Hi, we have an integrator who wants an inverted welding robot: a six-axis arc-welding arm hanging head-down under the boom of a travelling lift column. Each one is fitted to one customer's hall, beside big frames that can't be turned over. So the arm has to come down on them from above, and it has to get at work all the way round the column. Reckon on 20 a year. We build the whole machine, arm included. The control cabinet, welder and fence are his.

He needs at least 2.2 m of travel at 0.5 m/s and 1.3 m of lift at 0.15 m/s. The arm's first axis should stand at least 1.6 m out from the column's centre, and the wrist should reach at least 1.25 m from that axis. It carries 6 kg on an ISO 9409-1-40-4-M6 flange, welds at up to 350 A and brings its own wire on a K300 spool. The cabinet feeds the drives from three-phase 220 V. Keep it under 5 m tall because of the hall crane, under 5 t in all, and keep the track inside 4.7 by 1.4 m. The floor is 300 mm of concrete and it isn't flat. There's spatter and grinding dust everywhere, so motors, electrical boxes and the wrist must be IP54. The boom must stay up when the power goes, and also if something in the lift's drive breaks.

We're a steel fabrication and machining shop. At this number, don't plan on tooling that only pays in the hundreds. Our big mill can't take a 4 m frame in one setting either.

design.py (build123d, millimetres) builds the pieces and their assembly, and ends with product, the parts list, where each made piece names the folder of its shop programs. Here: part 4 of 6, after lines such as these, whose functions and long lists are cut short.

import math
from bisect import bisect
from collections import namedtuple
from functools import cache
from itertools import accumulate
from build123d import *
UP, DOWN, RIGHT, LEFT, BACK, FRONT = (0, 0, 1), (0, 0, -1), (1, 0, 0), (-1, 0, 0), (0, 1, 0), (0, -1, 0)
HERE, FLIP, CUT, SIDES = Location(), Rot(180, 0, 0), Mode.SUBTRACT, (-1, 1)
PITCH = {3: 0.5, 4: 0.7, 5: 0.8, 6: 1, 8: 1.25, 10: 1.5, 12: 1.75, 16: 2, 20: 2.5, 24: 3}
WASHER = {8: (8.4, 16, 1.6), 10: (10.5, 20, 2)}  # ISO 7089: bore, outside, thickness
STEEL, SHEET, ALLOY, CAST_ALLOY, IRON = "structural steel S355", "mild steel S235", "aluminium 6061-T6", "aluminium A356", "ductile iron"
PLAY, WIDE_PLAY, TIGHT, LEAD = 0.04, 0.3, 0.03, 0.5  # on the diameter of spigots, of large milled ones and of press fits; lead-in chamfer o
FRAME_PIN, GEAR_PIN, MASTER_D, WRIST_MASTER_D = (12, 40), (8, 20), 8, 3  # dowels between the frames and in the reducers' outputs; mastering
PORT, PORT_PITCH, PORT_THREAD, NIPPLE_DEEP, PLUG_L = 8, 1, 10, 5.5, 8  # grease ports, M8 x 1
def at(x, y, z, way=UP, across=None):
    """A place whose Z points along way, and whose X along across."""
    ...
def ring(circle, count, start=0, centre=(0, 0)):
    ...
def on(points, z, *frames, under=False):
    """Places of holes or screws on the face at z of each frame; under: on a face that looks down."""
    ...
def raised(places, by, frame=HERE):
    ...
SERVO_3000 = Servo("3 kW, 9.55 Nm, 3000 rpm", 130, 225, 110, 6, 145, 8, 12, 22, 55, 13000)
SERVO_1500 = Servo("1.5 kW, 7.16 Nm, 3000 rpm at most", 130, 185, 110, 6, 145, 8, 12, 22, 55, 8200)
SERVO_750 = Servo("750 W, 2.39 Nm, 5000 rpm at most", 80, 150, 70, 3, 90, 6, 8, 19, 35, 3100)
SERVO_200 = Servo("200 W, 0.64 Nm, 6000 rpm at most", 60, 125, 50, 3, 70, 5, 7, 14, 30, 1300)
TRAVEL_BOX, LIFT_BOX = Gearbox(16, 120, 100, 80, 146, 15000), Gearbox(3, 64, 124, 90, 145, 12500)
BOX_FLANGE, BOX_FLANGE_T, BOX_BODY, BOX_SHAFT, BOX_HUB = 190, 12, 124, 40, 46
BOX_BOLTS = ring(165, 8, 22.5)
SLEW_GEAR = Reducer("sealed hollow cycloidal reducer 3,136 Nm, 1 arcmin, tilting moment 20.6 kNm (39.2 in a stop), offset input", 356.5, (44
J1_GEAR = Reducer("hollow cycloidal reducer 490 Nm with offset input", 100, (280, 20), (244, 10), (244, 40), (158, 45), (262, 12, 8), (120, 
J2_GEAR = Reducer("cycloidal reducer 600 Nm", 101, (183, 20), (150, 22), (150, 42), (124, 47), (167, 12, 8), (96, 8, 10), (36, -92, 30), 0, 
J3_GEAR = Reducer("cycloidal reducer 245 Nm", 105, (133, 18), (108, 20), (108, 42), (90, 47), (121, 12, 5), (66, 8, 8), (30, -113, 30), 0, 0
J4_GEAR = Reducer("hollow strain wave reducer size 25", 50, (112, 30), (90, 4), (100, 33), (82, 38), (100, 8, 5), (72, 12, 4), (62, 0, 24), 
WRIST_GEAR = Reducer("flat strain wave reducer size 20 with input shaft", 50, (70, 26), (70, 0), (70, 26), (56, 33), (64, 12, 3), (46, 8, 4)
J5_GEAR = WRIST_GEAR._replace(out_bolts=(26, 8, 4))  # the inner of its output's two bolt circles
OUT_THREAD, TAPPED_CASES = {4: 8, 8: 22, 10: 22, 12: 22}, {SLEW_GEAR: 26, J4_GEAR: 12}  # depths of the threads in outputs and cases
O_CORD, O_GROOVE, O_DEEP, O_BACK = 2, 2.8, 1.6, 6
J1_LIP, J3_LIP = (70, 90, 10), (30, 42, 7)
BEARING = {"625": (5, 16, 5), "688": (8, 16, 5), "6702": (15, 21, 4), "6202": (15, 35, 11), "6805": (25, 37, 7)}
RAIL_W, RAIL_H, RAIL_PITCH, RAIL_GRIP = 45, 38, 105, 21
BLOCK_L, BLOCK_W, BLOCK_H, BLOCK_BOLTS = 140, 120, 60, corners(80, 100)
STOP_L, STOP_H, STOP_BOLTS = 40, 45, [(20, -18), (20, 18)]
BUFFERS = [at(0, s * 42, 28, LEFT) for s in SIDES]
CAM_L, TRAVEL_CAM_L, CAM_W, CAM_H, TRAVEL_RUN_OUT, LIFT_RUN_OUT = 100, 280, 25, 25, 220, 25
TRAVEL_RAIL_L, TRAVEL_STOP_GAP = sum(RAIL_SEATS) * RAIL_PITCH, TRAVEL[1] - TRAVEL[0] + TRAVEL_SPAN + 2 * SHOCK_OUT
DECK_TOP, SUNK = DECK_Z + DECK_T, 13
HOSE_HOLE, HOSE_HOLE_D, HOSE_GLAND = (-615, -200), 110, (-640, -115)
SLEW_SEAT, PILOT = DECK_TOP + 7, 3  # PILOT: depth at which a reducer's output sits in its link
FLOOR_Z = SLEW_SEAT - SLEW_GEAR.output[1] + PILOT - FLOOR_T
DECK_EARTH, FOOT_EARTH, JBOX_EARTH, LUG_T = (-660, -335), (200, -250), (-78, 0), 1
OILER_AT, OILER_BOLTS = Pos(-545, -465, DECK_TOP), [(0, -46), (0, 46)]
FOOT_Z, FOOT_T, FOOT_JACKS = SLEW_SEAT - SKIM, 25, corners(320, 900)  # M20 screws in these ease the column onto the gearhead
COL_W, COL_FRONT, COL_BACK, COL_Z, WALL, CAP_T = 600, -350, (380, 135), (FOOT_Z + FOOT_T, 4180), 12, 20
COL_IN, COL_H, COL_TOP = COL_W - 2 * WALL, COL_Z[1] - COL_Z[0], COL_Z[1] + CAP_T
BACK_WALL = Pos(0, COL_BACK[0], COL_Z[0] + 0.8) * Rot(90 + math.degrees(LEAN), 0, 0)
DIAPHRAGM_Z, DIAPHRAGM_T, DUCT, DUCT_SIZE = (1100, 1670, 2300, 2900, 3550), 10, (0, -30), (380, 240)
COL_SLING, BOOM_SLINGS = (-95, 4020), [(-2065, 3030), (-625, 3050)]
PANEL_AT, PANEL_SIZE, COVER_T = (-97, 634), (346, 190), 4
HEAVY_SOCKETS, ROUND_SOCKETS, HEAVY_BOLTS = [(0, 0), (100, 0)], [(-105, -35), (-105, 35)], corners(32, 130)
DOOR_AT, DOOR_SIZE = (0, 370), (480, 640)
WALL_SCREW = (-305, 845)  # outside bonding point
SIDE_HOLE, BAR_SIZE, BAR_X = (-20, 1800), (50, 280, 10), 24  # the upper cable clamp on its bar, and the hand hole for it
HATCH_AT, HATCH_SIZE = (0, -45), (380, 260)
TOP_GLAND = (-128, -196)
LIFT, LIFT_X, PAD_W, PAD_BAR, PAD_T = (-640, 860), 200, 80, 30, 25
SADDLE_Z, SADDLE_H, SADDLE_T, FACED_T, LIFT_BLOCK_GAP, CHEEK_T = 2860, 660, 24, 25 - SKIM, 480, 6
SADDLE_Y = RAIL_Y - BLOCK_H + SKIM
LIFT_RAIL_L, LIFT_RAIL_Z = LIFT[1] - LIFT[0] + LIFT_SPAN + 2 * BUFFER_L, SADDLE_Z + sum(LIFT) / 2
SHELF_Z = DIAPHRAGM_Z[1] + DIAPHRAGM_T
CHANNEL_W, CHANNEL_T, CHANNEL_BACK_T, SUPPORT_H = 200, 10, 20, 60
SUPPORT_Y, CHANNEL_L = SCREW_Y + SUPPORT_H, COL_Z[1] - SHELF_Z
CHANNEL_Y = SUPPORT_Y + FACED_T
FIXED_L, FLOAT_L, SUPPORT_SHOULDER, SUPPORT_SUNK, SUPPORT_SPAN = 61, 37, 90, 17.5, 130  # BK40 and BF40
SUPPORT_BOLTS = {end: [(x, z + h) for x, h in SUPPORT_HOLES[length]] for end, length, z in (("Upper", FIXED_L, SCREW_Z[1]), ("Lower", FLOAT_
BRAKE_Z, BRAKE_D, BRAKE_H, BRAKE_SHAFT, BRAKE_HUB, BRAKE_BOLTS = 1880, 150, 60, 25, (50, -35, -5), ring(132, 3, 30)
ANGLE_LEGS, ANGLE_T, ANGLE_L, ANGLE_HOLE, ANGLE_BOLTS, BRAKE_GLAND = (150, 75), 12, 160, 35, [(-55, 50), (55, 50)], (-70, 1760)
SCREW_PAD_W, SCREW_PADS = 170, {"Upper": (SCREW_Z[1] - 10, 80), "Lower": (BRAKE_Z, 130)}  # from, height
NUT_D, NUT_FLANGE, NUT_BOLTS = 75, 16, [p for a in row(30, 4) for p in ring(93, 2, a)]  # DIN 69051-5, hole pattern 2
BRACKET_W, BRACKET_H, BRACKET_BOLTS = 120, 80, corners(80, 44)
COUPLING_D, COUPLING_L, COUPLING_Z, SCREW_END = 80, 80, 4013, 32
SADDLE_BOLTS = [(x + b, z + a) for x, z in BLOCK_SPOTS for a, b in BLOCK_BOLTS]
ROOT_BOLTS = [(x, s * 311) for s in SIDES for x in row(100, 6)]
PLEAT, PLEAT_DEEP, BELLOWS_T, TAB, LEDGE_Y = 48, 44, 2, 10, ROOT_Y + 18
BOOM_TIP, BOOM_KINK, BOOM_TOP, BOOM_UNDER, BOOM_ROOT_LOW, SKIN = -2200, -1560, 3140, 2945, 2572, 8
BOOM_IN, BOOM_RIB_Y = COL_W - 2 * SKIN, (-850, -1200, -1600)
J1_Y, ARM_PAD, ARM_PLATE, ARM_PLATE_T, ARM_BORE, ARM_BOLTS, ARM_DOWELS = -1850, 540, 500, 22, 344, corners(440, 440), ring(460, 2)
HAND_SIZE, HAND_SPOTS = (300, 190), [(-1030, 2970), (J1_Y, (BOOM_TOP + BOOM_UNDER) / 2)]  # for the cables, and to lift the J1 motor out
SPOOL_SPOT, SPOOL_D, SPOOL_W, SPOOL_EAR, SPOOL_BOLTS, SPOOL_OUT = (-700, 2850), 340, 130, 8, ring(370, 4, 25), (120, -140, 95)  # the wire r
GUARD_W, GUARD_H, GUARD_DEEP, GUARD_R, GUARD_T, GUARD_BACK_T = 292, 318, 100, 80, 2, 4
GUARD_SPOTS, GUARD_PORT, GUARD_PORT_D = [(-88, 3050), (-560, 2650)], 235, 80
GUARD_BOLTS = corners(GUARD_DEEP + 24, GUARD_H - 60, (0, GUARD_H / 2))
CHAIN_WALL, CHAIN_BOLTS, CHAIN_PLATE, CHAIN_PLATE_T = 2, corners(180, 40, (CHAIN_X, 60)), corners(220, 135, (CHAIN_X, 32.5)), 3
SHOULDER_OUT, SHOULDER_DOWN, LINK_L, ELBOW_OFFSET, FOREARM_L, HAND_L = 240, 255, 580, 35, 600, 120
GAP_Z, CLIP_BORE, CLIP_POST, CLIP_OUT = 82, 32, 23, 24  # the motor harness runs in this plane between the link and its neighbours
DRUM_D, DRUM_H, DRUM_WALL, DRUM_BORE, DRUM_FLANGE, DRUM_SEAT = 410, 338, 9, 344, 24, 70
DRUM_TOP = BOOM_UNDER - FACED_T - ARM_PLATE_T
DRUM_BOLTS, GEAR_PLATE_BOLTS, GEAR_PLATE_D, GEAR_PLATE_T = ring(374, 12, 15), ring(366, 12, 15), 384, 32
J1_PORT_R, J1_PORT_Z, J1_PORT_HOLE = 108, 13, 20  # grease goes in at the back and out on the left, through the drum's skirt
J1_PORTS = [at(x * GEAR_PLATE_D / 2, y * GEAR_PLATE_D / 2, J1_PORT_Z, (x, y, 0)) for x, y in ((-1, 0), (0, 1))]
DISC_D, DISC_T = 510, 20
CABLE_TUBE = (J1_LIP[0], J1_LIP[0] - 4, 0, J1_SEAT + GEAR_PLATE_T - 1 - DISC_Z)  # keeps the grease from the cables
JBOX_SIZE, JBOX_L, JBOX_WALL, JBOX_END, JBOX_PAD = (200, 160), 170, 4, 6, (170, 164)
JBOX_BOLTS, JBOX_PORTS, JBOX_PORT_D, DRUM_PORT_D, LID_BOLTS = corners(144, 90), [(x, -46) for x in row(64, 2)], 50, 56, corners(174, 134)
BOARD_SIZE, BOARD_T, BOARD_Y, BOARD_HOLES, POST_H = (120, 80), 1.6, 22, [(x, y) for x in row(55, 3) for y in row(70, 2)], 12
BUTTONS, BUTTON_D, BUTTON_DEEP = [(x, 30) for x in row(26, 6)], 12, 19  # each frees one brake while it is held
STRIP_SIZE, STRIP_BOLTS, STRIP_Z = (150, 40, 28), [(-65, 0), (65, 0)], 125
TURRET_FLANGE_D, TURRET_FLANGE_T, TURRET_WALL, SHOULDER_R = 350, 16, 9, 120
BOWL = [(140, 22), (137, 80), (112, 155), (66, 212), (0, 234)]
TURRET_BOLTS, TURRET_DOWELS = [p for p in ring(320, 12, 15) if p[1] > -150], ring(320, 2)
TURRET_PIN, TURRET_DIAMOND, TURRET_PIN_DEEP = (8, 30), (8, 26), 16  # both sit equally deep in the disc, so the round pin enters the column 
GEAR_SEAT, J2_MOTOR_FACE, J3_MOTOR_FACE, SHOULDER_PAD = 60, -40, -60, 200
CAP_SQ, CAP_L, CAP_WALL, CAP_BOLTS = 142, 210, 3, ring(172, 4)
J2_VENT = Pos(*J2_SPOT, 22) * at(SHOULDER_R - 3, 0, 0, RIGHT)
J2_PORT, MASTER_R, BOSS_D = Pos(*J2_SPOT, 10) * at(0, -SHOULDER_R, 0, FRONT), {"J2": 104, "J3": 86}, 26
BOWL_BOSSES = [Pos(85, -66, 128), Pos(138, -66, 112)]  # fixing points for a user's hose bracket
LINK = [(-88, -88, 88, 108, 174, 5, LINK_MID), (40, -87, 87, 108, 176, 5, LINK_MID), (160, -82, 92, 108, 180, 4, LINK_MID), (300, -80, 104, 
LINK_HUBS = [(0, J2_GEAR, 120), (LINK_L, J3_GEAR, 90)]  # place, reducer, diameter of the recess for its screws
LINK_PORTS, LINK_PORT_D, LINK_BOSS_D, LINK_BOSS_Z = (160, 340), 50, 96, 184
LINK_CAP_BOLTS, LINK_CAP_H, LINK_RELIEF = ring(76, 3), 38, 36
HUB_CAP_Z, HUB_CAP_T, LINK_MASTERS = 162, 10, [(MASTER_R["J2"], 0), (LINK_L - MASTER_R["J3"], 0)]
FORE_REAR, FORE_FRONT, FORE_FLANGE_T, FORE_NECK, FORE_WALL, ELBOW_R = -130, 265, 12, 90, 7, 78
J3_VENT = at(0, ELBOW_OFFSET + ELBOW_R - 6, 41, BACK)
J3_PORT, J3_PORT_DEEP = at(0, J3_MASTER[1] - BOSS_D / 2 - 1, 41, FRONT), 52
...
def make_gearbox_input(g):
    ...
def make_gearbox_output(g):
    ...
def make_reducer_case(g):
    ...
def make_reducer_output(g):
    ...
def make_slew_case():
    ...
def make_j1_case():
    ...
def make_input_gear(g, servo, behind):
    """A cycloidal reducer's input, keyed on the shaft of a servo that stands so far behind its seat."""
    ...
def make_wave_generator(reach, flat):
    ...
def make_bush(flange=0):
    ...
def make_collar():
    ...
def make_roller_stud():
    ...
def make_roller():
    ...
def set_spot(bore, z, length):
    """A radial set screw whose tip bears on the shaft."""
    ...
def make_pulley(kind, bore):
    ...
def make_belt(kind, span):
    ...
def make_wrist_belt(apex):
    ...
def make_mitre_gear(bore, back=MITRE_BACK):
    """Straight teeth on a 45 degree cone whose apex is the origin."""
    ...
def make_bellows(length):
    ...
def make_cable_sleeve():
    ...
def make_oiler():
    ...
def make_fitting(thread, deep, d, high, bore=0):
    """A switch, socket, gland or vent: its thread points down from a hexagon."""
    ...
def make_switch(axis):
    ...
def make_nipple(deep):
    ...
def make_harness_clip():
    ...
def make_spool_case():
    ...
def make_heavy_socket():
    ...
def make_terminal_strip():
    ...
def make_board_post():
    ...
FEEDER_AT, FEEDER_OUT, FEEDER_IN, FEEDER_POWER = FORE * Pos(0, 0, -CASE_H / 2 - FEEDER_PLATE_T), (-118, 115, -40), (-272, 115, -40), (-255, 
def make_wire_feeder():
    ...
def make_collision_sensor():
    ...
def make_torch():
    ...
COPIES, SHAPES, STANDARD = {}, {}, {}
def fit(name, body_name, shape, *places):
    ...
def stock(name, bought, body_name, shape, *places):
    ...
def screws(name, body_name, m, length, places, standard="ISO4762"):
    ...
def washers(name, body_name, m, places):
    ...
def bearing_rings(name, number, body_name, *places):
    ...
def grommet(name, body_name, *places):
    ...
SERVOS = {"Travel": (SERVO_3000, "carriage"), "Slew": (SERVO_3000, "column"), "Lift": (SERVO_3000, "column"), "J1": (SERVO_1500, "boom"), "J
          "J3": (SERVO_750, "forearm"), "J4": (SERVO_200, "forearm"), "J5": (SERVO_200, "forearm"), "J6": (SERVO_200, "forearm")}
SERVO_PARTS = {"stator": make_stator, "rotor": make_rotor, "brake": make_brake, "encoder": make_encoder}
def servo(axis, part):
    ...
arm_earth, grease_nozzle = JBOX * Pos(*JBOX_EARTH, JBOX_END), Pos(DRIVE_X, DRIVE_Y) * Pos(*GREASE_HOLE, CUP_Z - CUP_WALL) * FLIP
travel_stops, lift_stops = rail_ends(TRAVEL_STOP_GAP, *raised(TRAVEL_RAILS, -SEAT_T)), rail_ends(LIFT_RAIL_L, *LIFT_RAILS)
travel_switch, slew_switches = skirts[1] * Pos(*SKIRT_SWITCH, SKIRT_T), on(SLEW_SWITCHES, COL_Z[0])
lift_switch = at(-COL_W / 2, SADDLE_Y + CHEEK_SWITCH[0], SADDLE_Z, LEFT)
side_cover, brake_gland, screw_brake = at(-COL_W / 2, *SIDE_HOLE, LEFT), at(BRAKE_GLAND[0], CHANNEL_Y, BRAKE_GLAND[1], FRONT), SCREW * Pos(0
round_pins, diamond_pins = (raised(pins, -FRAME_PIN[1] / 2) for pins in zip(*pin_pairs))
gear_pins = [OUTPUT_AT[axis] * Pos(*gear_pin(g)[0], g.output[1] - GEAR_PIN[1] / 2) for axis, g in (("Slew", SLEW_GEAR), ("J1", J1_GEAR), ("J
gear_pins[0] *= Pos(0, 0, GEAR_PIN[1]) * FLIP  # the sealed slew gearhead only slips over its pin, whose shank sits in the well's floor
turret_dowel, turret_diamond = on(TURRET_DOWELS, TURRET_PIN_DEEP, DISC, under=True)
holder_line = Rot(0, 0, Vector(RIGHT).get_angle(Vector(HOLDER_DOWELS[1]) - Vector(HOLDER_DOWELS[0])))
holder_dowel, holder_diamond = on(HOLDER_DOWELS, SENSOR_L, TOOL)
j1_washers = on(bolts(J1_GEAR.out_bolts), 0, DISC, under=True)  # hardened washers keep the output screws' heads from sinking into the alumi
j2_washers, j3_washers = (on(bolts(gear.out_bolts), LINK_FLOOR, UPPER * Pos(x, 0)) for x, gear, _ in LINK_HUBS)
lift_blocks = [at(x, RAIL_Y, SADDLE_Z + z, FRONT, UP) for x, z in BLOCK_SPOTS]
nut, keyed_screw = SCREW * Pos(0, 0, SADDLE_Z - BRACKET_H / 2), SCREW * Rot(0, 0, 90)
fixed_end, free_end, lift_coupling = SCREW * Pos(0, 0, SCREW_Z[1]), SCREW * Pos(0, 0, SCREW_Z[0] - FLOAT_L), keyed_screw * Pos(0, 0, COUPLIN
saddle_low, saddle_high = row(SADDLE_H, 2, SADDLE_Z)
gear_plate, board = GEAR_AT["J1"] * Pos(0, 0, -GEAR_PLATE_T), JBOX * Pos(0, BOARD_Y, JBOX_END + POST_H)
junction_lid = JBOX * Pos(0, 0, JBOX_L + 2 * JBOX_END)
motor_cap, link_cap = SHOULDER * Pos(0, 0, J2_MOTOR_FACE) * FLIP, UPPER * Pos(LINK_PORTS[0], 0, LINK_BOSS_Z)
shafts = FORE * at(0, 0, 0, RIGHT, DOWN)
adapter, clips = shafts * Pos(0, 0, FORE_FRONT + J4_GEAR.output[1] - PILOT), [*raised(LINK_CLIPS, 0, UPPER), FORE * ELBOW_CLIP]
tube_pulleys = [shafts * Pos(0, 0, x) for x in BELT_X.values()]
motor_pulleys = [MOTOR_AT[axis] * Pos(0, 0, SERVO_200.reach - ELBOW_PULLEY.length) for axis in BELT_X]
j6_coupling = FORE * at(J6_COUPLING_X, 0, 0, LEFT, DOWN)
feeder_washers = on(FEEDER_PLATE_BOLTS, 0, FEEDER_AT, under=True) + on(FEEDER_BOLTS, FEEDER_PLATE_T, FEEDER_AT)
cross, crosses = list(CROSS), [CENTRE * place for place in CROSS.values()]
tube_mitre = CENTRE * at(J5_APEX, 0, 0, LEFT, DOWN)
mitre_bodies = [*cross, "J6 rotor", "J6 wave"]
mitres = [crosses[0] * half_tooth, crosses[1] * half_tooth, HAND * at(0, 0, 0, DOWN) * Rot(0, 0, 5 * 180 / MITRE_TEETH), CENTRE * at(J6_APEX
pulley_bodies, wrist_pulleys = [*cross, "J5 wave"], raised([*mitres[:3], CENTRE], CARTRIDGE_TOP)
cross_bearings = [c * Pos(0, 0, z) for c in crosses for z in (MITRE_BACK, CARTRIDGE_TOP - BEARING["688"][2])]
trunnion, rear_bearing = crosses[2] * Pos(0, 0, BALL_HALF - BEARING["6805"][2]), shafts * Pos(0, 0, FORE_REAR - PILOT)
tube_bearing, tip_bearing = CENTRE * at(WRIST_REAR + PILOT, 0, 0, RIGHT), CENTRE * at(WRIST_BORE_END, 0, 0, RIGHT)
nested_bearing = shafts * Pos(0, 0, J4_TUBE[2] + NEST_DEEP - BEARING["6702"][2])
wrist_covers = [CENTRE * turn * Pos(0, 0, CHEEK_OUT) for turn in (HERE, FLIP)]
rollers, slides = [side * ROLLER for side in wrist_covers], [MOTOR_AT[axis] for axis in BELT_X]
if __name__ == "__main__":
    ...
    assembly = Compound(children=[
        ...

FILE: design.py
        *fit("Lubricator", "carriage", make_oiler(), OILER_AT),  # Lubricator
        *screws("Lubricator screw", "carriage", 8, 20, on(OILER_BOLTS, 4, OILER_AT)),  # Lubricator screw
        *fit("Hose gland", "carriage", make_fitting(25, 15, 56, 30, 16), Pos(*HOSE_GLAND, DECK_TOP)),  # Hose gland
        *fit("Slew reducer output", "carriage", make_reducer_output(SLEW_GEAR), GEAR_AT["Slew"]),  # Slew reducer output
        *screws("Slew output screw", "carriage", 12, 40, on(bolts(SLEW_GEAR.out_bolts), FLOOR_Z, under=True)),  # Slew output screw
        *fit("Gear pin", ["carriage", "turret", "link", "link"], make_diamond_pin(*GEAR_PIN, GEAR_PIN[1] / 2), *gear_pins),  # Gear pin

        *fit("Slew reducer", "column", make_slew_case(), GEAR_AT["Slew"]),  # Slew reducer
        *fit("Slew reducer input", "Slew rotor", make_input_gear(SLEW_GEAR, SERVO_3000, SLEW_GEAR.pilot[1]), MOTOR_AT["Slew"]),  # Slew reducer input
        *fit("Column foot", "column", make_column_foot(), Pos(0, 0, FOOT_Z)),  # Column foot
        *screws("Foot screw", "column", 12, 45, on(bolts(SLEW_GEAR.case_bolts), COL_Z[0])),  # Foot screw
        *fit("Left wall", "column", make_left_wall(), at(-COL_W / 2, 0, 0, RIGHT)),  # Left wall
        *fit("Right wall", "column", make_right_wall(), at(COL_IN / 2, 0, 0, RIGHT)),  # Right wall
        *fit("Front wall", "column", make_front_wall(), at(0, COL_FRONT + WALL, 0, FRONT)),  # Front wall
        *fit("Back wall", "column", make_back_wall(), BACK_WALL),  # Back wall
        *fit("First diaphragm", "column", make_diaphragm(0), Pos(0, 0, DIAPHRAGM_Z[0])),  # First diaphragm
        *fit("Second diaphragm", "column", make_diaphragm(1), Pos(0, 0, DIAPHRAGM_Z[1])),  # Second diaphragm
        *fit("Third diaphragm", "column", make_diaphragm(2), Pos(0, 0, DIAPHRAGM_Z[2])),  # Third diaphragm
        *fit("Fourth diaphragm", "column", make_diaphragm(3), Pos(0, 0, DIAPHRAGM_Z[3])),  # Fourth diaphragm
        *fit("Fifth diaphragm", "column", make_diaphragm(4), Pos(0, 0, DIAPHRAGM_Z[4])),  # Fifth diaphragm
        *fit("Channel side", "column", make_channel_side(), *[at(x, COL_FRONT + WALL, SHELF_Z, RIGHT) for x in (-CHANNEL_W / 2 - CHANNEL_T, CHANNEL_W / 2)]),  # Channel side
        *fit("Channel back", "column", make_channel_back(), at(0, CHANNEL_Y + CHANNEL_BACK_T, 0, FRONT)),  # Channel back
        *fit("Upper screw pad", "column", make_screw_pad("Upper"), at(0, CHANNEL_Y, SCREW_PADS["Upper"][0], FRONT)),  # Upper screw pad
        *fit("Lower screw pad", "column", make_screw_pad("Lower"), at(0, CHANNEL_Y, SCREW_PADS["Lower"][0], FRONT)),  # Lower screw pad
        *fit("Cable bar", "column", make_cable_bar(), BAR_CLAMP * Pos(0, 0, -BAR_SIZE[2])),  # Cable bar
        *fit("Rail pad", "column", make_rail_pad(), *raised(LIFT_RAILS, -PAD_T)),  # Rail pad
        *fit("Top plate", "column", make_top_plate(), Pos(0, 0, COL_Z[1])),  # Top plate
        *fit("Bellows shelf", "column", make_bellows_shelf(), Pos(0, 0, SHELF_Z - CAP_T)),  # Bellows shelf
        *fit("Lift cam", "column", make_limit_cam(CAM_L), *[at(-LIFT_X - (PAD_W + CAM_W) / 2, COL_FRONT, SADDLE_Z + end + s * (CAM_L / 2 - LIFT_RUN_OUT), FRONT, UP) for s, end in zip(SIDES, LIFT)]),  # Lift cam
        *fit("Lifting tube", ["column", "boom", "boom"], make_sling_tube(), *[at(0, *spot, RIGHT) for spot in [COL_SLING, *BOOM_SLINGS]]),  # Lifting tube
        *servo("Slew", "stator"),  # Slew stator
        *servo("Slew", "rotor"),  # Slew rotor
        *servo("Slew", "brake"),  # Slew brake
        *servo("Slew", "encoder"),  # Slew encoder
        *servo("Slew", "motor screw"),  # Slew motor screw
        *fit("Slew switch", "column", make_switch("Slew"), *slew_switches),  # Slew switch
        *fit("Service door", "column", make_service_door(), DOOR),  # Service door
        *fit("Top hatch", "column", make_top_hatch(), HATCH),  # Top hatch
        *fit("Connector panel", "column", make_connector_panel(), PANEL),  # Connector panel
        *screws("Cover screw", "column", 6, 12, [p for size, f in ((DOOR_SIZE, DOOR), (HATCH_SIZE, HATCH), (PANEL_SIZE, PANEL), (HAND_SIZE, side_cover)) for p in on(cover_bolts(size), COVER_T, f)], "ISO7380"),  # Cover screw
        *screws("Wall screw", "column", 10, 12, [at(COL_W / 2, *WALL_SCREW, RIGHT)]),  # Wall screw
        *fit("Heavy socket", "column", make_heavy_socket(), *on(HEAVY_SOCKETS, COVER_T, PANEL)),  # Heavy socket
        *screws("Socket screw", "column", 4, 8, on(HEAVY_BOLTS, 4, *on(HEAVY_SOCKETS, COVER_T, PANEL))),  # Socket screw
        *fit("Round socket", "column", make_fitting(20, 14, 26, 22), *on(ROUND_SOCKETS, COVER_T, PANEL)),  # Round socket
        *fit("Socket nut", ["column", "column", "boom"], make_nut(20, 26, 5), *on(ROUND_SOCKETS, 0, PANEL, under=True), WIRE_COVER * FLIP),  # Socket nut
        *fit("Top gland", "column", make_fitting(20, 12, 24, 26, 14), Pos(*TOP_GLAND, COL_TOP)),  # Top gland
        *fit("Lift rail", "column", make_rail(LIFT_RAIL_L), *LIFT_RAILS),  # Lift rail
        *screws("Lift rail screw", "column", 12, 40, on(rail_holes(LIFT_RAIL_L), RAIL_GRIP, *LIFT_RAILS)),  # Lift rail screw
        *fit("Lift stop", "column", make_end_stop(), *lift_stops),  # Lift stop
        *screws("Lift stop screw", "column", 12, 65, on(STOP_BOLTS, STOP_H, *lift_stops)),  # Lift stop screw
        *fit("Lift buffer", "column", make_buffer(), *[stop * b for stop in lift_stops for b in BUFFERS]),  # Lift buffer
        *fit("Ball screw", "Lift shaft", make_ball_screw(), keyed_screw),  # Ball screw
        *fit("Fixed support", "column", make_support(FIXED_L), fixed_end),  # Fixed support
        *fit("Fixed support ring", "Lift shaft", make_support_ring(FIXED_L, 24), fixed_end),  # Fixed support ring
        *fit("Floating support", "column", make_support(FLOAT_L), free_end),  # Floating support
        *fit("Floating support ring", "Lift shaft", make_support_ring(FLOAT_L), free_end),  # Floating support ring
        *screws("Support screw", "column", 16, 90, on(SUPPORT_BOLTS["Upper"] + SUPPORT_BOLTS["Lower"], SUPPORT_SHOULDER - SUPPORT_SUNK, at(0, SUPPORT_Y, 0, FRONT))),  # Support screw
        *fit("Brake bracket", "column", make_brake_bracket(), at(0, SUPPORT_Y, BRAKE_Z, UP, LEFT)),  # Brake bracket
        *screws("Brake bracket screw", "column", 12, 30, on(ANGLE_BOLTS, ANGLE_T, at(0, SUPPORT_Y, BRAKE_Z, FRONT))),  # Brake bracket screw
        *fit("Screw brake", "column", make_screw_brake(), screw_brake),  # Screw brake
        *fit("Screw brake hub", "Lift shaft", make_brake_hub(), keyed_screw * Pos(0, 0, BRAKE_Z)),  # Screw brake hub
        *screws("Screw brake screw", "column", 6, 70, on(BRAKE_BOLTS, -BRAKE_H, screw_brake, under=True)),  # Screw brake screw
        *fit("Brake gland", "column", make_fitting(16, 10, 19, 22, 7), brake_gland),  # Brake gland
        *fit("Lift coupling", "Lift shaft", make_coupling(COUPLING_D, COUPLING_L, SCREW_END, BOX_SHAFT), lift_coupling),  # Lift coupling
        *screws("Lift coupling screw", "Lift shaft", 8, 20, [lift_coupling * set_spot(d - PLAY, p.position.Z, 20) for d, p in zip((SCREW_END, BOX_SHAFT), coupling_sets(COUPLING_D, COUPLING_L))], "ISO4026"),  # Lift coupling screw
        *fit("Lift gearbox", "column", make_gearbox_case(LIFT_BOX), LIFT_DRIVE),  # Lift gearbox
        *fit("Lift gearbox input", "Lift rotor", make_gearbox_input(LIFT_BOX), MOTOR_AT["Lift"]),  # Lift gearbox input
        *fit("Lift gearbox output", "Lift shaft", make_gearbox_output(LIFT_BOX), LIFT_DRIVE),  # Lift gearbox output
        *screws("Lift gearbox screw", "column", 12, 30, on(BOX_BOLTS, -BOX_FLANGE_T, LIFT_DRIVE, under=True)),  # Lift gearbox screw
        *servo("Lift", "stator"),  # Lift stator
        *servo("Lift", "rotor"),  # Lift rotor
        *servo("Lift", "brake"),  # Lift brake
        *servo("Lift", "encoder"),  # Lift encoder
        *servo("Lift", "motor screw"),  # Lift motor screw

        *fit("Ball nut", "boom", make_ball_nut(), nut),  # Ball nut
        *fit("Nut bracket", "boom", make_nut_bracket(), nut),  # Nut bracket
        *screws("Ball nut screw", "boom", 10, 35, on(NUT_BOLTS, -NUT_FLANGE, nut, under=True)),  # Ball nut screw
        *fit("Lift block", "boom", make_guide_block(), *lift_blocks),  # Lift block
        *fit("Saddle", "boom", make_saddle(), SADDLE),  # Saddle
        *fit("Saddle cheek", "boom", make_saddle_cheek(), *[at(x, SADDLE_Y, SADDLE_Z, RIGHT) for x in (-COL_W / 2, COL_W / 2 - CHEEK_T)]),  # Saddle cheek
        *screws("Saddle screw", "boom", 12, 30, on(SADDLE_BOLTS + BRACKET_BOLTS, SADDLE_T - SUNK, SADDLE)),  # Saddle screw
        *fit("Lift switch", "boom", make_switch("Lift"), lift_switch),  # Lift switch
        *stock("Root dowel", "ISO2338 {}x{}".format(*FRAME_PIN), "boom", make_pin(FRAME_PIN[0], 0, FRAME_PIN[1]), *round_pins),  # Root dowel
        *fit("Diamond pin", "boom", make_diamond_pin(*FRAME_PIN, FRAME_PIN[1] / 2, tight=TIGHT, play=0), *diamond_pins),  # Diamond pin
        *fit("Root plate", "boom", make_root_plate(), SADDLE * Pos(0, 0, SADDLE_T)),  # Root plate
        *screws("Root screw", "boom", 16, 45, on(ROOT_BOLTS, SADDLE_T + FACED_T, SADDLE)),  # Root screw
        *fit("Boom left", "boom", make_boom_left(), at(-COL_W / 2, 0, 0, RIGHT)),  # Boom left
        *fit("Boom right", "boom", make_boom_right(), at(BOOM_IN / 2, 0, 0, RIGHT)),  # Boom right
        *fit("Boom top", "boom", make_boom_top(), Pos(0, BOOM_TIP + SKIN, BOOM_TOP - SKIN)),  # Boom top
        *fit("Boom belly", "boom", make_boom_belly(), at(0, BOOM_TIP + SKIN, BOOM_UNDER, UP, BACK)),  # Boom belly
        *fit("Boom tip", "boom", make_boom_tip(), at(0, BOOM_TIP + SKIN, BOOM_UNDER, FRONT)),  # Boom tip
        *fit("Root rib", "boom", make_boom_rib(0), at(0, BOOM_RIB_Y[0], BOOM_TOP - SKIN, FRONT)),  # Root rib
        *fit("Middle rib", "boom", make_boom_rib(1), at(0, BOOM_RIB_Y[1], BOOM_TOP - SKIN, FRONT)),  # Middle rib
        *fit("Tip rib", "boom", make_boom_rib(2), at(0, BOOM_RIB_Y[2], BOOM_TOP - SKIN, FRONT)),  # Tip rib
        *fit("Arm pad", "boom", make_arm_pad(), Pos(0, J1_Y, BOOM_UNDER - FACED_T)),  # Arm pad
        *fit("Hand cover", ["boom", "column"], make_hand_cover(), HAND_COVER, side_cover),  # Hand cover
        *fit("Wire cover", "boom", make_wire_cover(), WIRE_COVER),  # Wire cover
        *screws("Boom cover screw", "boom", 6, 12, on(cover_bolts(HAND_SIZE), COVER_T, WIRE_COVER, HAND_COVER), "ISO7380"),  # Boom cover screw
        *fit("Wire inlet", "boom", make_fitting(20, 14, 26, 22, 11), WIRE_COVER * Pos(0, 0, COVER_T)),  # Wire inlet
        *fit("Spool case", "boom", make_spool_case(), SPOOL),  # Spool case
        *screws("Spool case screw", "boom", 8, 16, on([(-x, y) for x, y in SPOOL_BOLTS], SPOOL_EAR, SPOOL)),  # Spool case screw
        *fit("Upper bellows", "column", make_bellows(COL_Z[1] - saddle_high), Pos(0, 0, saddle_high)),  # Upper bellows
        *fit("Lower bellows", "column", make_bellows(saddle_low - SHELF_Z), Pos(0, 0, SHELF_Z)),  # Lower bellows
        *screws("Bellows screw", ["column"] * 4 + ["boom"] * 4, 5, 12, [p for z in (SHELF_Z - TAB, COL_Z[1] + TAB, saddle_low + TAB, saddle_high - TAB) for p in raised(tab_holes(z), BELLOWS_T)], "ISO7380"),  # Bellows screw
        *fit("Guard mount", ["column", "boom"], make_guard_mount(), *GUARD_BACKS),  # Guard mount
        *fit("Guard front", ["column", "boom"], make_guard_front(), *raised(GUARDS, GUARD_DEEP / 2 - GUARD_T)),  # Guard front
        *fit("Guard rear", ["column", "boom"], make_guard_rear(), *raised(GUARDS, -GUARD_DEEP / 2)),  # Guard rear
        *fit("Guard rim", ["column", "boom"], make_guard_rim(), *[g * at(GUARD_BACK_T, GUARD_H, 0, FRONT) for g in GUARDS]),  # Guard rim
        *screws("Guard screw", ["column"] * 4 + ["boom"] * 4, 6, 12, on(GUARD_BOLTS, GUARD_BACK_T, *GUARD_BACKS)),  # Guard screw
        *fit("Cable sleeve", "column", make_cable_sleeve(), CHAIN_AT),  # Cable sleeve
        *stock("Sleeve nut", "ISO4032 M6", ["column"] * 4 + ["boom"] * 4, make_nut(6, 10, 5.2), *on([(0, 0)], -GUARD_T - CHAIN_WALL, *CHAIN_SCREWS, under=True)),  # Sleeve nut
        *fit("Chain plate", "boom", make_chain_plate(), GUARDS[1] * Pos(0, 0, GUARD_DEEP / 2)),  # Chain plate
        *screws("Sleeve screw", ["column"] * 4 + ["boom"] * 4, 6, 16, CHAIN_SCREWS[:4] + raised(CHAIN_SCREWS[4:], CHAIN_PLATE_T)),  # Sleeve screw

        *fit("Arm plate", "boom", make_arm_plate(), Pos(0, J1_Y, DRUM_TOP)),  # Arm plate
        *screws("Arm screw", "boom", 20, 40, on(ARM_BOLTS, DRUM_H, DRUM, under=True)),  # Arm screw
        *fit("Base drum", "boom", make_base_drum(), DRUM),  # Base drum
        *screws("Drum screw", "boom", 10, 40, on(DRUM_BOLTS, DRUM_H + ARM_PLATE_T, DRUM)),  # Drum screw
        *fit("Gear plate", "boom", make_gear_plate(), gear_plate),  # Gear plate
        *screws("Gear plate screw", "boom", 8, 45, on(GEAR_PLATE_BOLTS, 0, GEAR_AT["J1"])),  # Gear plate screw
        *fit("Junction back", "boom", make_junction_back(), JBOX),  # Junction back
        *fit("Junction sleeve", "boom", make_junction_sleeve(), JBOX * Pos(0, 0, JBOX_END)),  # Junction sleeve
        *fit("Junction frame", "boom", make_junction_frame(), JBOX * Pos(0, 0, JBOX_END + JBOX_L)),  # Junction frame
        *screws("Junction screw", "boom", 6, 16, on(JBOX_BOLTS, JBOX_END, JBOX)),  # Junction screw
        *fit("Junction lid", "boom", make_junction_lid(), junction_lid),  # Junction lid
        *screws("Junction lid screw", "boom", 5, 10, on(LID_BOLTS, COVER_T, junction_lid), "ISO7380"),  # Junction lid screw
        *fit("Release button", "boom", make_fitting(BUTTON_D, BUTTON_DEEP, 10, 8), *on(BUTTONS, COVER_T, junction_lid)),  # Release button
        *grommet("Port grommet", "boom", *on(JBOX_PORTS, JBOX_END, JBOX)),  # Port grommet
        *grommet("Deck grommet", "carriage", Pos(*HOSE_HOLE, DECK_TOP)),  # Deck grommet
        *grommet("Column grommet", "column", GUARD_BACKS[0] * Pos(0, GUARD_PORT, GUARD_BACK_T)),  # Column grommet
        *grommet("Boom grommet", "boom", GUARD_BACKS[1] * Pos(0, GUARD_PORT, GUARD_BACK_T)),  # Boom grommet
        *grommet("Link grommet", "link", *on([(x, 0) for x in LINK_PORTS], LINK[0][3], UPPER, under=True)),  # Link grommet
        *fit("Arm earth lug", "boom", make_earth_lug(5), arm_earth),  # Arm earth lug
        *screws("Arm earth screw", "boom", 5, 6, raised([arm_earth], LUG_T)),  # Arm earth screw
        *fit("Terminal strip", "boom", make_terminal_strip(), STRIP),  # Terminal strip
        *screws("Terminal strip screw", "boom", 4, 12, on(STRIP_BOLTS, -JBOX_WALL, STRIP, under=True), "ISO7380"),  # Terminal strip screw
        *fit("Board post", "boom", make_board_post(), *on(BOARD_HOLES, -POST_H, board)),  # Board post
        *fit("Brake board", "boom", make_brake_board(), board),  # Brake board
        *screws("Board screw", "boom", 3, 8, on(BOARD_HOLES, BOARD_T, board)),  # Board screw
        *servo("J1", "stator"),  # J1 stator
        *servo("J1", "rotor"),  # J1 rotor
        *servo("J1", "brake"),  # J1 brake
        *servo("J1", "encoder"),  # J1 encoder
        *servo("J1", "motor screw"),  # J1 motor screw
        *fit("J1 reducer", "boom", make_j1_case(), GEAR_AT["J1"]),  # J1 reducer
        *fit("J1 reducer input", "J1 rotor", make_input_gear(J1_GEAR, SERVO_1500, GEAR_PLATE_T), MOTOR_AT["J1"]),  # J1 reducer input
        *fit("J1 reducer output", "turret", make_reducer_output(J1_GEAR), OUTPUT_AT["J1"]),  # J1 reducer output
        *stock("J1 seal", "ORING 240.8x2", "boom", make_o_ring(J1_GEAR.pilot[0] - 2 * O_DEEP), GEAR_AT["J1"] * Pos(0, 0, -O_BACK)),  # J1 seal
        *stock("Motor seal", "ORING 110x2", ["boom", "turret"], make_o_ring(SERVO_1500.spigot), *raised([MOTOR_AT["J1"], MOTOR_AT["J2"]], O_DEEP / 2)),  # Motor seal
        *fit("J1 shaft seal", "boom", make_shaft_seal(*J1_LIP), GEAR_AT["J1"] * Pos(0, 0, -J1_GEAR.pilot[1] - 0.5)),  # J1 shaft seal
        *fit("Cable tube", "turret", make_cable_tube(), DISC),  # Cable tube
        *stock("Tube seal", "ORING 70x2", "turret", make_o_ring(CABLE_TUBE[0]), DISC * Pos(0, 0, DISC_T - PILOT - O_DEEP / 2)),  # Tube seal
        *screws("J1 case screw", "boom", 8, 35, on(bolts(J1_GEAR.case_bolts), J1_GEAR.flange[1], GEAR_AT["J1"])),  # J1 case screw

        *fit("Turret disc", "turret", make_turret_disc(), DISC),  # Turret disc
        *washers("J1 output washer", "turret", 10, j1_washers),  # J1 output washer
        *screws("J1 output screw", "turret", 10, 35, raised(j1_washers, WASHER[10][2])),  # J1 output screw
        *stock("Turret dowel", "ISO2338 {}x{}".format(*TURRET_PIN), "turret", make_pin(TURRET_PIN[0], 0, TURRET_PIN[1]), turret_dowel),  # Turret dowel
        *fit("Turret diamond pin", "turret", make_diamond_pin(*TURRET_DIAMOND, TURRET_PIN_DEEP), turret_diamond),  # Turret diamond pin
        *fit("Turret", "turret", make_turret(), TURRET),  # Turret
        *screws("Turret screw", "turret", 10, 35, on(TURRET_BOLTS, -TURRET_FLANGE_T, DISC, under=True)),  # Turret screw
        *grommet("Grommet", "turret", TURRET * at(BOWL[-1][1] - 3, 0, 0, RIGHT)),  # Grommet
        *fit("Grease vent", ["turret", "forearm", "boom"], make_fitting(10, 10, 36, 44), TURRET * J2_VENT, FORE * J3_VENT, gear_plate * Pos(0, J1_PORT_R) * FLIP),  # Grease vent
        *fit("Grease nipple", ["boom", "turret", "forearm", "wrist"], make_nipple(NIPPLE_DEEP), gear_plate * J1_PORTS[0], TURRET * J2_PORT, FORE * J3_PORT, CENTRE * WRIST_PORTS[0]),  # Grease nipple
        *fit("Grease plug", ["boom", "wrist", "hand", "hand"], make_screw("ISO4026", PORT, PLUG_L), gear_plate * J1_PORTS[1], CENTRE * WRIST_PORTS[1], *raised(BALL_PORTS, -1, HAND)),  # Grease plug
        *screws("Boss screw", "turret", 8, 10, raised(BOWL_BOSSES, 0, TURRET)),  # Boss screw
        *servo("J2", "stator"),  # J2 stator
        *servo("J2", "rotor"),  # J2 rotor
        *servo("J2", "brake"),  # J2 brake
        *servo("J2", "encoder"),  # J2 encoder
        *servo("J2", "motor screw"),  # J2 motor screw
        *fit("Motor cap", "turret", make_motor_cap(), motor_cap),  # Motor cap
        *screws("Motor cap screw", "turret", 5, 12, on(CAP_BOLTS, 5, motor_cap)),  # Motor cap screw
        *fit("J2 reducer", "turret", make_reducer_case(J2_GEAR), GEAR_AT["J2"]),  # J2 reducer
        *fit("J2 reducer input", "J2 rotor", make_input_gear(J2_GEAR, SERVO_1500, GEAR_SEAT - J2_MOTOR_FACE), MOTOR_AT["J2"]),  # J2 reducer input
        *fit("J2 reducer output", "link", make_reducer_output(J2_GEAR), OUTPUT_AT["J2"]),  # J2 reducer output
        *stock("J2 seal", "ORING 146.8x2", "turret", make_o_ring(J2_GEAR.pilot[0] - 2 * O_DEEP), GEAR_AT["J2"] * Pos(0, 0, -O_BACK)),  # J2 seal
        *screws("J2 case screw", "turret", 8, 35, on(bolts(J2_GEAR.case_bolts), J2_GEAR.flange[1], GEAR_AT["J2"])),  # J2 case screw

        *fit("Link arm", "link", make_link_arm(), UPPER),  # Link arm
        *washers("J2 output washer", "link", 10, j2_washers),  # J2 output washer
        *screws("J2 output screw", "link", 10, 45, raised(j2_washers, WASHER[10][2])),  # J2 output screw
        *washers("J3 output washer", "link", 8, j3_washers),  # J3 output washer
        *screws("J3 output screw", "link", 8, 45, raised(j3_washers, WASHER[8][2])),  # J3 output screw

        *fit("Link cap", "link", make_link_cap(), link_cap),  # Link cap
        *screws("Link cap screw", "link", 4, 16, on(LINK_CAP_BOLTS, 8, link_cap)),  # Link cap screw
        *fit("Shoulder cap", "link", make_end_cap(LINK_HUBS[0][2]), UPPER * Pos(0, 0, HUB_CAP_Z)),  # Shoulder cap
        *fit("Elbow cap", "link", make_end_cap(LINK_HUBS[1][2]), UPPER * Pos(LINK_L, 0, HUB_CAP_Z)),  # Elbow cap
        *fit("Harness clip", ["link", "link", "forearm"], make_harness_clip(), *clips),  # Harness clip
        *screws("Link clip screw", "link", 6, 35, on([(0, CLIP_OUT)], 0, *clips[:2])),  # Link clip screw
        *screws("Elbow clip screw", "forearm", 6, 30, on([(0, CLIP_OUT)], 0, clips[2])),  # Elbow clip screw
        *fit("J3 reducer", "forearm", make_reducer_case(J3_GEAR), GEAR_AT["J3"]),  # J3 reducer
        *fit("J3 reducer input", "J3 rotor", make_input_gear(J3_GEAR, SERVO_750, GEAR_SEAT - J3_MOTOR_FACE), MOTOR_AT["J3"]),  # J3 reducer input
        *fit("J3 reducer output", "link", make_reducer_output(J3_GEAR), OUTPUT_AT["J3"]),  # J3 reducer output
        *stock("J3 seal", "ORING 104.8x2", "forearm", make_o_ring(J3_GEAR.pilot[0] - 2 * O_DEEP), GEAR_AT["J3"] * Pos(0, 0, -O_BACK)),  # J3 seal
        *fit("J3 shaft seal", "forearm", make_shaft_seal(*J3_LIP), GEAR_AT["J3"] * Pos(0, 0, -J3_GEAR.pilot[1] - 1)),  # J3 shaft seal
        *screws("J3 case screw", "forearm", 5, 30, on(bolts(J3_GEAR.case_bolts), J3_GEAR.flange[1], GEAR_AT["J3"])),  # J3 case screw

        *fit("Forearm", "forearm", make_forearm(), FORE),  # Forearm
        *servo("J3", "stator"),  # J3 stator
        *servo("J3", "rotor"),  # J3 rotor
        *servo("J3", "brake"),  # J3 brake
        *servo("J3", "encoder"),  # J3 encoder
        *servo("J3", "motor screw"),  # J3 motor screw
        *fit("Belt case", "forearm", make_belt_case(), FORE),  # Belt case
        *screws("Belt case screw", "forearm", 8, 25, on(CASE_BOLTS, CASE_WALL, FORE * at(FORE_REAR, 0, 0, LEFT))),  # Belt case screw
        *fit("Belt case lid", "forearm", make_belt_case_lid(), FORE * Pos(0, 0, CASE_H / 2)),  # Belt case lid
        *screws("Case lid screw", "forearm", 4, 10, on(CASE_LID_BOLTS, CASE_H / 2 + 2, FORE), "ISO7380"),  # Case lid screw
        *fit("Motor slide", "forearm", make_motor_slide(), *slides),  # Motor slide
        *screws("Slide screw", "forearm", 4, 14, on(SLIDE_BOLTS, 0, *slides, under=True)),  # Slide screw
        *servo("J4", "stator"),  # J4 stator
        *servo("J4", "rotor"),  # J4 rotor
        *servo("J4", "brake"),  # J4 brake
        *servo("J4", "encoder"),  # J4 encoder
        *servo("J4", "motor screw"),  # J4 motor screw
        *servo("J5", "stator"),  # J5 stator
        *servo("J5", "rotor"),  # J5 rotor
        *servo("J5", "brake"),  # J5 brake
        *servo("J5", "encoder"),  # J5 encoder
        *servo("J5", "motor screw"),  # J5 motor screw
        *servo("J6", "stator"),  # J6 stator
        *servo("J6", "rotor"),  # J6 rotor
        *servo("J6", "brake"),  # J6 brake
        *servo("J6", "encoder"),  # J6 encoder
        *servo("J6", "motor screw"),  # J6 motor screw
        *fit("Feeder plate", "forearm", make_feeder_plate(), FEEDER_AT),  # Feeder plate
        *fit("Feeder washer", "forearm", make_pin(18, 0, WASHER_T, 6.4), *feeder_washers),  # Feeder washer
        *screws("Feeder plate screw", "forearm", 6, 25, raised(feeder_washers[:2], WASHER_T)),  # Feeder plate screw
        *fit("Wire feeder", "forearm", make_wire_feeder(), FEEDER_AT),  # Wire feeder
        *screws("Feeder screw", "forearm", 6, 25, raised(feeder_washers[2:], WASHER_T)),  # Feeder screw
        *bearing_rings("Rear bearing outer", "6805", "forearm", rear_bearing),  # Rear bearing outer
        *bearing_rings("Rear bearing inner", "6805", "J4 wave", rear_bearing),  # Rear bearing inner
        *fit("J4 tube", "J4 wave", make_j4_tube(), shafts),  # J4 tube
        *fit("J5 tube", "J5 tube", make_j5_tube(), shafts),  # J5 tube
        *fit("J6 shaft", "J6 rotor", make_j6_shaft(), shafts),  # J6 shaft
        *fit("Nested bearing outer", "J4 wave", make_bearing_ring("6702", True), nested_bearing),  # Nested bearing outer
        *fit("Nested bearing inner", "J5 tube", make_bearing_ring("6702", False), nested_bearing),  # Nested bearing inner
        *fit("Inner bush", "J5 tube", make_bush(), *[shafts * Pos(0, 0, x) for x in (J5_TUBE[2], J5_TUBE[2] + BUSH_L + SPACER_L)]),  # Inner bush
        *fit("Bush spacer", "J5 tube", make_bush_spacer(), *[shafts * Pos(0, 0, x) for x in (J5_TUBE[2] + BUSH_L, J5_TUBE[3] - BUSH_L - SPACER_L)]),  # Bush spacer
        *fit("Thrust bush", "J5 tube", make_bush(14.5), shafts * Pos(0, 0, J5_TUBE[3] - BUSH_L)),  # Thrust bush
        *fit("Shaft collar", "J6 rotor", make_collar(), shafts * Pos(0, 0, COLLAR_X)),  # Shaft collar
        *screws("Collar screw", "J6 rotor", 4, 4, [shafts * set_spot(J6_SHAFT[0] - 2 * FLAT, J6_FLATS[1], 4)], "ISO4026"),  # Collar screw
        *fit("Motor pulley", ["J4 rotor", "J5 rotor"], make_pulley(ELBOW_PULLEY, SERVO_200.shaft), *motor_pulleys),  # Motor pulley
        *screws("Motor pulley screw", ["J4 rotor", "J5 rotor"], 4, 10, [p * set_spot(SERVO_200.shaft - PLAY, PULLEY_SET, 10) for p in motor_pulleys], "ISO4026"),  # Motor pulley screw
        *fit("J4 pulley", "J4 wave", make_pulley(ELBOW_PULLEY, J4_TUBE[0]), tube_pulleys[0]),  # J4 pulley
        *fit("J5 pulley", "J5 tube", make_pulley(ELBOW_PULLEY, J5_TUBE[0]), tube_pulleys[1]),  # J5 pulley
        *screws("Tube pulley screw", ["J4 wave", "J5 tube"], 4, 6, [p * set_spot(t[0] - 2 * FLAT, PULLEY_SET, 6) for p, t in zip(tube_pulleys, (J4_TUBE, J5_TUBE))], "ISO4026"),  # Tube pulley screw
        *fit("Elbow belt", "forearm", make_belt(ELBOW_PULLEY, MOTOR_GAP), *[FORE * at(x, 0, 0, RIGHT, way) for x, way in zip(BELT_X.values(), (BACK, FRONT))]),  # Elbow belt
        *fit("J6 coupling", "J6 rotor", make_coupling(*J6_COUPLING, J6_SHAFT[0], SERVO_200.shaft), j6_coupling),  # J6 coupling
        *screws("J6 coupling screw", "J6 rotor", 4, 6, [j6_coupling * set_spot(d, p.position.Z, 6) for d, p in zip((J6_SHAFT[0] - 2 * FLAT, SERVO_200.shaft - PLAY), coupling_sets(*J6_COUPLING))], "ISO4026"),  # J6 coupling screw
        *fit("J4 reducer", "forearm", make_reducer_case(J4_GEAR), GEAR_AT["J4"]),  # J4 reducer
        *fit("J4 reducer input", "J4 wave", make_pin(*J4_GEAR.hub, J4_TUBE[0] - TIGHT), GEAR_AT["J4"]),  # J4 reducer input
        *fit("J4 reducer output", "wrist", make_reducer_output(J4_GEAR), GEAR_AT["J4"]),  # J4 reducer output
        *screws("J4 case screw", "forearm", 5, 20, on(bolts(J4_GEAR.case_bolts), -FORE_FLANGE_T, GEAR_AT["J4"], under=True)),  # J4 case screw

        *fit("Wrist housing", "wrist", make_wrist_housing(), CENTRE),  # Wrist housing
        *fit("Wrist adapter", "wrist", make_wrist_adapter(), adapter),  # Wrist adapter
        *screws("J4 output screw", "wrist", 4, 12, on(bolts(J4_GEAR.out_bolts), ADAPTER_T + PILOT - ADAPTER_SUNK, adapter)),  # J4 output screw
        *screws("Adapter screw", "wrist", 4, 20, on(ADAPTER_BOLTS, 0, adapter * Rot(0, 0, 90), under=True)),  # Adapter screw
        *bearing_rings("Tube bearing outer", "6202", "wrist", tube_bearing),  # Tube bearing outer
        *bearing_rings("Tube bearing inner", "6202", "J5 tube", tube_bearing),  # Tube bearing inner
        *bearing_rings("Tip bearing outer", "625", "wrist", tip_bearing),  # Tip bearing outer
        *bearing_rings("Tip bearing inner", "625", "J6 rotor", tip_bearing),  # Tip bearing inner
        *fit("Cartridge", "wrist", make_cartridge(), *crosses),  # Cartridge
        *screws("Cartridge screw", "wrist", 3, 16, on(CARTRIDGE_BOLTS, CARTRIDGE_TOP, *crosses)),  # Cartridge screw
        *bearing_rings("Cross bearing outer", "688", "wrist", *cross_bearings),  # Cross bearing outer
        *bearing_rings("Cross bearing inner", "688", [b for b in cross for _ in SIDES], *cross_bearings),  # Cross bearing inner
        *fit("Cross shaft", cross, make_cross_shaft(), *mitres[:3]),  # Cross shaft
        *fit("Tube mitre gear", "J5 tube", make_mitre_gear(J5_TUBE[0], J5_APEX - WRIST_REAR - PILOT - BEARING["6202"][2]), tube_mitre),  # Tube mitre gear
        *fit("Mitre gear", mitre_bodies, make_mitre_gear(8), *mitres),  # Mitre gear
        *screws("Mitre screw", [*mitre_bodies, "J5 tube"], 4, 5, [*[m * set_spot(8 - 2 * FLAT, MITRE_SET, 5) for m in mitres], tube_mitre * set_spot(J5_TUBE[0] - 2 * FLAT, MITRE_SET, 5)], "ISO4026"),  # Mitre screw
        *fit("Wrist pulley", pulley_bodies, make_pulley(WRIST_PULLEY, 8), *wrist_pulleys),  # Wrist pulley
        *screws("Wrist pulley screw", pulley_bodies, 4, 6, [p * set_spot(8 - 2 * FLAT, PULLEY_SET, 6) for p in wrist_pulleys], "ISO4026"),  # Wrist pulley screw
        *fit("J5 belt", "wrist", make_wrist_belt(J5_APEX), CENTRE * Pos(0, 0, CARTRIDGE_TOP)),  # J5 belt
        *fit("J6 belt", "wrist", make_wrist_belt(J6_APEX), CENTRE * FLIP * Pos(0, 0, CARTRIDGE_TOP)),  # J6 belt
        *fit("Tension arm", "wrist", make_tension_arm(), *[side * TENSION_ARM for side in wrist_covers]),  # Tension arm
        *screws("Tension screw", "wrist", 5, 25, on([TENSION_PIVOT], TENSION_T, *wrist_covers)),  # Tension screw
        *fit("Roller stud", "wrist", make_roller_stud(), *rollers),  # Roller stud
        *fit("Tension roller", ["J5 roller", "J6 roller"], make_roller(), *rollers),  # Tension roller
        *fit("Wrist cover", "wrist", make_wrist_cover(), *wrist_covers),  # Wrist cover
        *screws("Wrist cover screw", "wrist", 4, 20, on(WRIST_COVER_BOLTS, WRIST_COVER_GRIP, *wrist_covers)),  # Wrist cover screw
        *fit("J5 reducer", "wrist", make_reducer_case(WRIST_GEAR), GEAR_AT["J5"]),  # J5 reducer
        *fit("J5 reducer input", "J5 wave", make_wave_generator(WRIST_PULLEY.length, PULLEY_SET), GEAR_AT["J5"]),  # J5 reducer input
        *fit("J5 reducer output", "hand", make_reducer_output(J5_GEAR), HAND * CENTRE.inverse() * GEAR_AT["J5"]),  # J5 reducer output
        *screws("J5 case screw", "wrist", 3, 30, on(bolts(WRIST_GEAR.case_bolts), WRIST_GEAR.flange[1], GEAR_AT["J5"])),  # J5 case screw
        *fit("Gear cap", "wrist", make_gear_cap(), CENTRE),  # Gear cap
        *screws("Gear cap screw", "wrist", 5, 25, on(GEAR_CAP_BOLTS, CARTRIDGE_TOP + GEAR_CAP_T, CENTRE)),  # Gear cap screw
        *bearing_rings("Trunnion bearing inner", "6805", "wrist", trunnion),  # Trunnion bearing inner

        *bearing_rings("Trunnion bearing outer", "6805", "hand", trunnion),  # Trunnion bearing outer
        *fit("Swing housing", "hand", make_swing_housing(), HAND),  # Swing housing
        *screws("J5 output screw", "hand", 4, 12, on(bolts(J5_GEAR.out_bolts), J5_FACE - BALL_WEB, HAND, under=True)),  # J5 output screw
        *fit("J6 reducer", "hand", make_reducer_case(WRIST_GEAR), GEAR_AT["J6"]),  # J6 reducer
        *fit("J6 reducer input", "J6 wave", make_wave_generator(J6_SEAT - CROSS_SHAFT[0][1], J6_SEAT - MITRE_SET), mitres[4] * Pos(0, 0, J6_SEAT)),  # J6 reducer input
        *fit("J6 reducer output", "tool", make_reducer_output(WRIST_GEAR), GEAR_AT["J6"]),  # J6 reducer output
        *screws("J6 case screw", "hand", 3, 35, on(bolts(WRIST_GEAR.case_bolts), WRIST_GEAR.flange[1], GEAR_AT["J6"])),  # J6 case screw
        *screws("J6 output screw", "tool", 4, 16, on(bolts(WRIST_GEAR.out_bolts), -FLANGE_SUNK, TOOL)),  # J6 output screw
        *fit("Tool flange", "tool", make_tool_flange(), TOOL * Pos(0, 0, -FLANGE_T)),  # Tool flange
        *fit("Flange dowel", "tool", make_diamond_pin(*FLANGE_PIN, FLANGE_PIN[1] / 2), TOOL * at(*FLANGE_DOWEL[0], -FLANGE_PIN[1] / 2, across=FLANGE_DOWEL[0])),  # Flange dowel
        *fit("Collision sensor", "tool", make_collision_sensor(), TOOL),  # Collision sensor
        *screws("Sensor screw", "tool", 6, 60, on(FLANGE_BOLTS, 50, TOOL)),  # Sensor screw
        *fit("Torch holder", "tool", make_torch_holder(), HOLDER_AT),  # Torch holder
        *screws("Holder screw", "tool", 6, 25, on(HOLDER_BOLTS, SENSOR_L + HOLDER_FOOT, TOOL)),  # Holder screw
        *stock("Torch pin", "ISO2338 {}x{}".format(*HOLDER_PIN), "tool", make_pin(HOLDER_PIN[0], 0, HOLDER_PIN[1]), holder_dowel * Pos(0, 0, -HOLDER_PIN_DEEP), *on([TORCH_PIN], CLAMP_L - HOLDER_PIN_DEEP, TORCH)),  # Torch pin
        *fit("Torch diamond pin", "tool", make_diamond_pin(*HOLDER_DIAMOND, HOLDER_PIN_DEEP), holder_diamond * holder_line * Pos(0, 0, HOLDER_PIN_DEEP) * FLIP),  # Torch diamond pin
        *fit("Torch", "tool", make_torch(), TORCH),  # Torch
        *screws("Clamp screw", "tool", 5, 35, on([CLAMP_SCREW], HOLDER_T / 2, HOLDER_AT)),  # Clamp screw
    ])

    def each(*names):
        """All copies of the pieces named; a copy or a group stands for itself."""
        return [copy for n in names for copy in ([f"{n}-{k + 1}" for k in range(len(COPIES[n]))] if n in COPIES else [n])]

    PLACE = {copy: place for name, copies in COPIES.items() for copy, (_, place) in zip(each(name), copies)}

    def spot(frame, x=0, y=0, z=0):
        return [round(v, 4) for v in (frame * Pos(x, y, z)).position]

    def way(frame, along=UP):
        return [round(v, 6) for v in (frame * Pos(*along)).position - frame.position]

    # ---- Pieces
    LIGHT, GREY, DARK, RED, YELLOW, BLACK = "#d9dcdf paint", "#a5a8a8 paint", "#353b46 paint", "#b3161c paint", "#e8a012 paint", "#14161b paint"
    FOLDER = {"Lift cam": "limit_cam", "Lift stop": "end_stop"}
    diaphragms = [f"{n} diaphragm" for n in ("First", "Second", "Third", "Fourth", "Fifth")]
    boom_ribs = ["Root rib", "Middle rib", "Tip rib"]

    def made(material, finish, *names):
        return {n: {"folder": FOLDER.get(n, n.lower().replace(" ", "_")), "material": material, "finish": finish} for n in names}

    def threads(places, m, depth, male=False, pitch=None):
        return [{"male": male, "d": m, "pitch": pitch or PITCH[m], "from": spot(p), "to": spot(p, z=-depth)} for p in places]

    def bought(name, finish, grams, tapped=None, material="steel C45"):
        return {"bought": name, "finish": finish, "material": material, "grams": round(grams), **({"threads": tapped} if tapped else {})}

    def gear_unit(piece, name, finish, grams, case=None, output=None):
        """Case, output and input of one bought gear share its mass by their volumes."""
        parts = {piece: (finish, case), f"{piece} output": ("steel", output), f"{piece} input": ("steel", None)}
        whole = sum(SHAPES[n].volume for n in parts)
        return {n: bought(name, look, grams * SHAPES[n].volume / whole, tapped) for n, (look, tapped) in parts.items()}

    def servo_pieces(axis):
        s = SERVOS[axis][0]
        name = f"AC servo motor 220 V {s.name}, with 24 V brake and absolute encoder ({axis})"
        return {f"{axis} {part}": bought(name, "steel" if part == "rotor" else BLACK, s.grams * share) for part, share in zip(SERVO_PARTS, (0.55, 0.22, 0.18, 0.05))}

    def gearbox_pieces(axis, g):
        name = f"planetary gearbox {g.ratio}:1, low backlash, with lip seals"
        return gear_unit(f"{axis} gearbox", name, BLACK, g.grams, threads(on(ring(SERVO_3000.circle, 4, 45), -g.height, under=True), 8, 20))

    def reducer_pieces(axis, g, finish=YELLOW, tapped=()):
        name = f"{g.name}, {g.ratio}:1, with main bearing and lip seals ({axis})"
        case = g in TAPPED_CASES and [*threads(on(bolts(g.case_bolts), 0, under=True), g.case_bolts[2], TAPPED_CASES[g]), *tapped]
        output = threads(on(bolts(g.out_bolts), g.output[1]), g.out_bolts[2], OUT_THREAD[g.out_bolts[2]])
        return gear_unit(f"{axis} reducer", name, finish, g.grams, case, output)

    def pulley_piece(kind, bore, grams):
        return bought(f"timing pulley HTD {kind.pitch}M, {kind.teeth} teeth, bore {bore}", "aluminium", grams, threads([set_spot(kind.hub, PULLEY_SET, 0)], 4, (kind.hub - bore) / 2), ALLOY)

    def belt_piece(kind, length):
        return bought(f"timing belt HTD {length}-{kind.pitch}M-{BELT_W}", "black rubber", 0.035 * length, material="rubber CR")

    def mitre_piece(bore):
        return bought(f"mitre gear m1.5, 20 teeth, hardened, bore {bore}", "blackened steel", 55, threads([set_spot(24, MITRE_SET, 0)], 4, 12 - bore / 2))

    def fitting_piece(name, finish, grams, m, deep, pitch=None):
        return bought(name, finish, grams, threads([HERE], m, deep, True, pitch), "brass C360")

    TRAVEL_GUIDE, LIFT_GUIDE = (f"linear guide size 45, rail {n} long, flanged blocks with scrapers" for n in (round(TRAVEL_RAIL_L), LIFT_RAIL_L))
    SCREW_BRAKE, BALL_SCREW = "spring-applied brake 32 Nm, 24 V 40 W, keyed bore 25", "ball screw 50 x 10, ground, with flange nut and safety nut"
    FIXED_UNIT, FLOAT_UNIT = "bearing unit BK40, paired angular contact, with locknut", "bearing unit BF40, floating ball bearing"
    TRACK_ROLLER = f"stud roller {ROLLER_D} x {ROLLER_W} with sealed ball bearing, M6"
    block_threads = threads(on(BLOCK_BOLTS, BLOCK_H), 12, 22)

    pieces = {
        **made(STEEL, LIGHT, "Sole plate", "End tie", "Lower flange", "Beam web", "Front flange", "Rack flange", "Long rail seat", "Short rail seat", "Cross rib", "Travel cam", "Lift cam", "Upper screw pad", "Lower screw pad", "Cable bar",
               "Column foot", "Left wall", "Right wall", "Front wall", "Back wall", *diaphragms, "Channel side", "Channel back", "Rail pad", "Top plate", "Bellows shelf", "Lifting tube",
               "Saddle", "Saddle cheek", "Root plate", "Boom left", "Boom right", "Boom top", "Boom belly", "Boom tip", *boom_ribs, "Arm pad"),
        **made(STEEL, RED, "Deck", "Skirt", "Skirt lip", "Gusset", "Frame web", "End beam", "Well wall", "Well floor", "Striker", "Pinion guard", "Pinion pan"),
        **made(STEEL, LIGHT, "Travel stop", "Lift stop", "Brake bracket"), **made(STEEL, "blackened steel", "Nut bracket"),
        **made(STEEL, YELLOW, "Arm plate"),
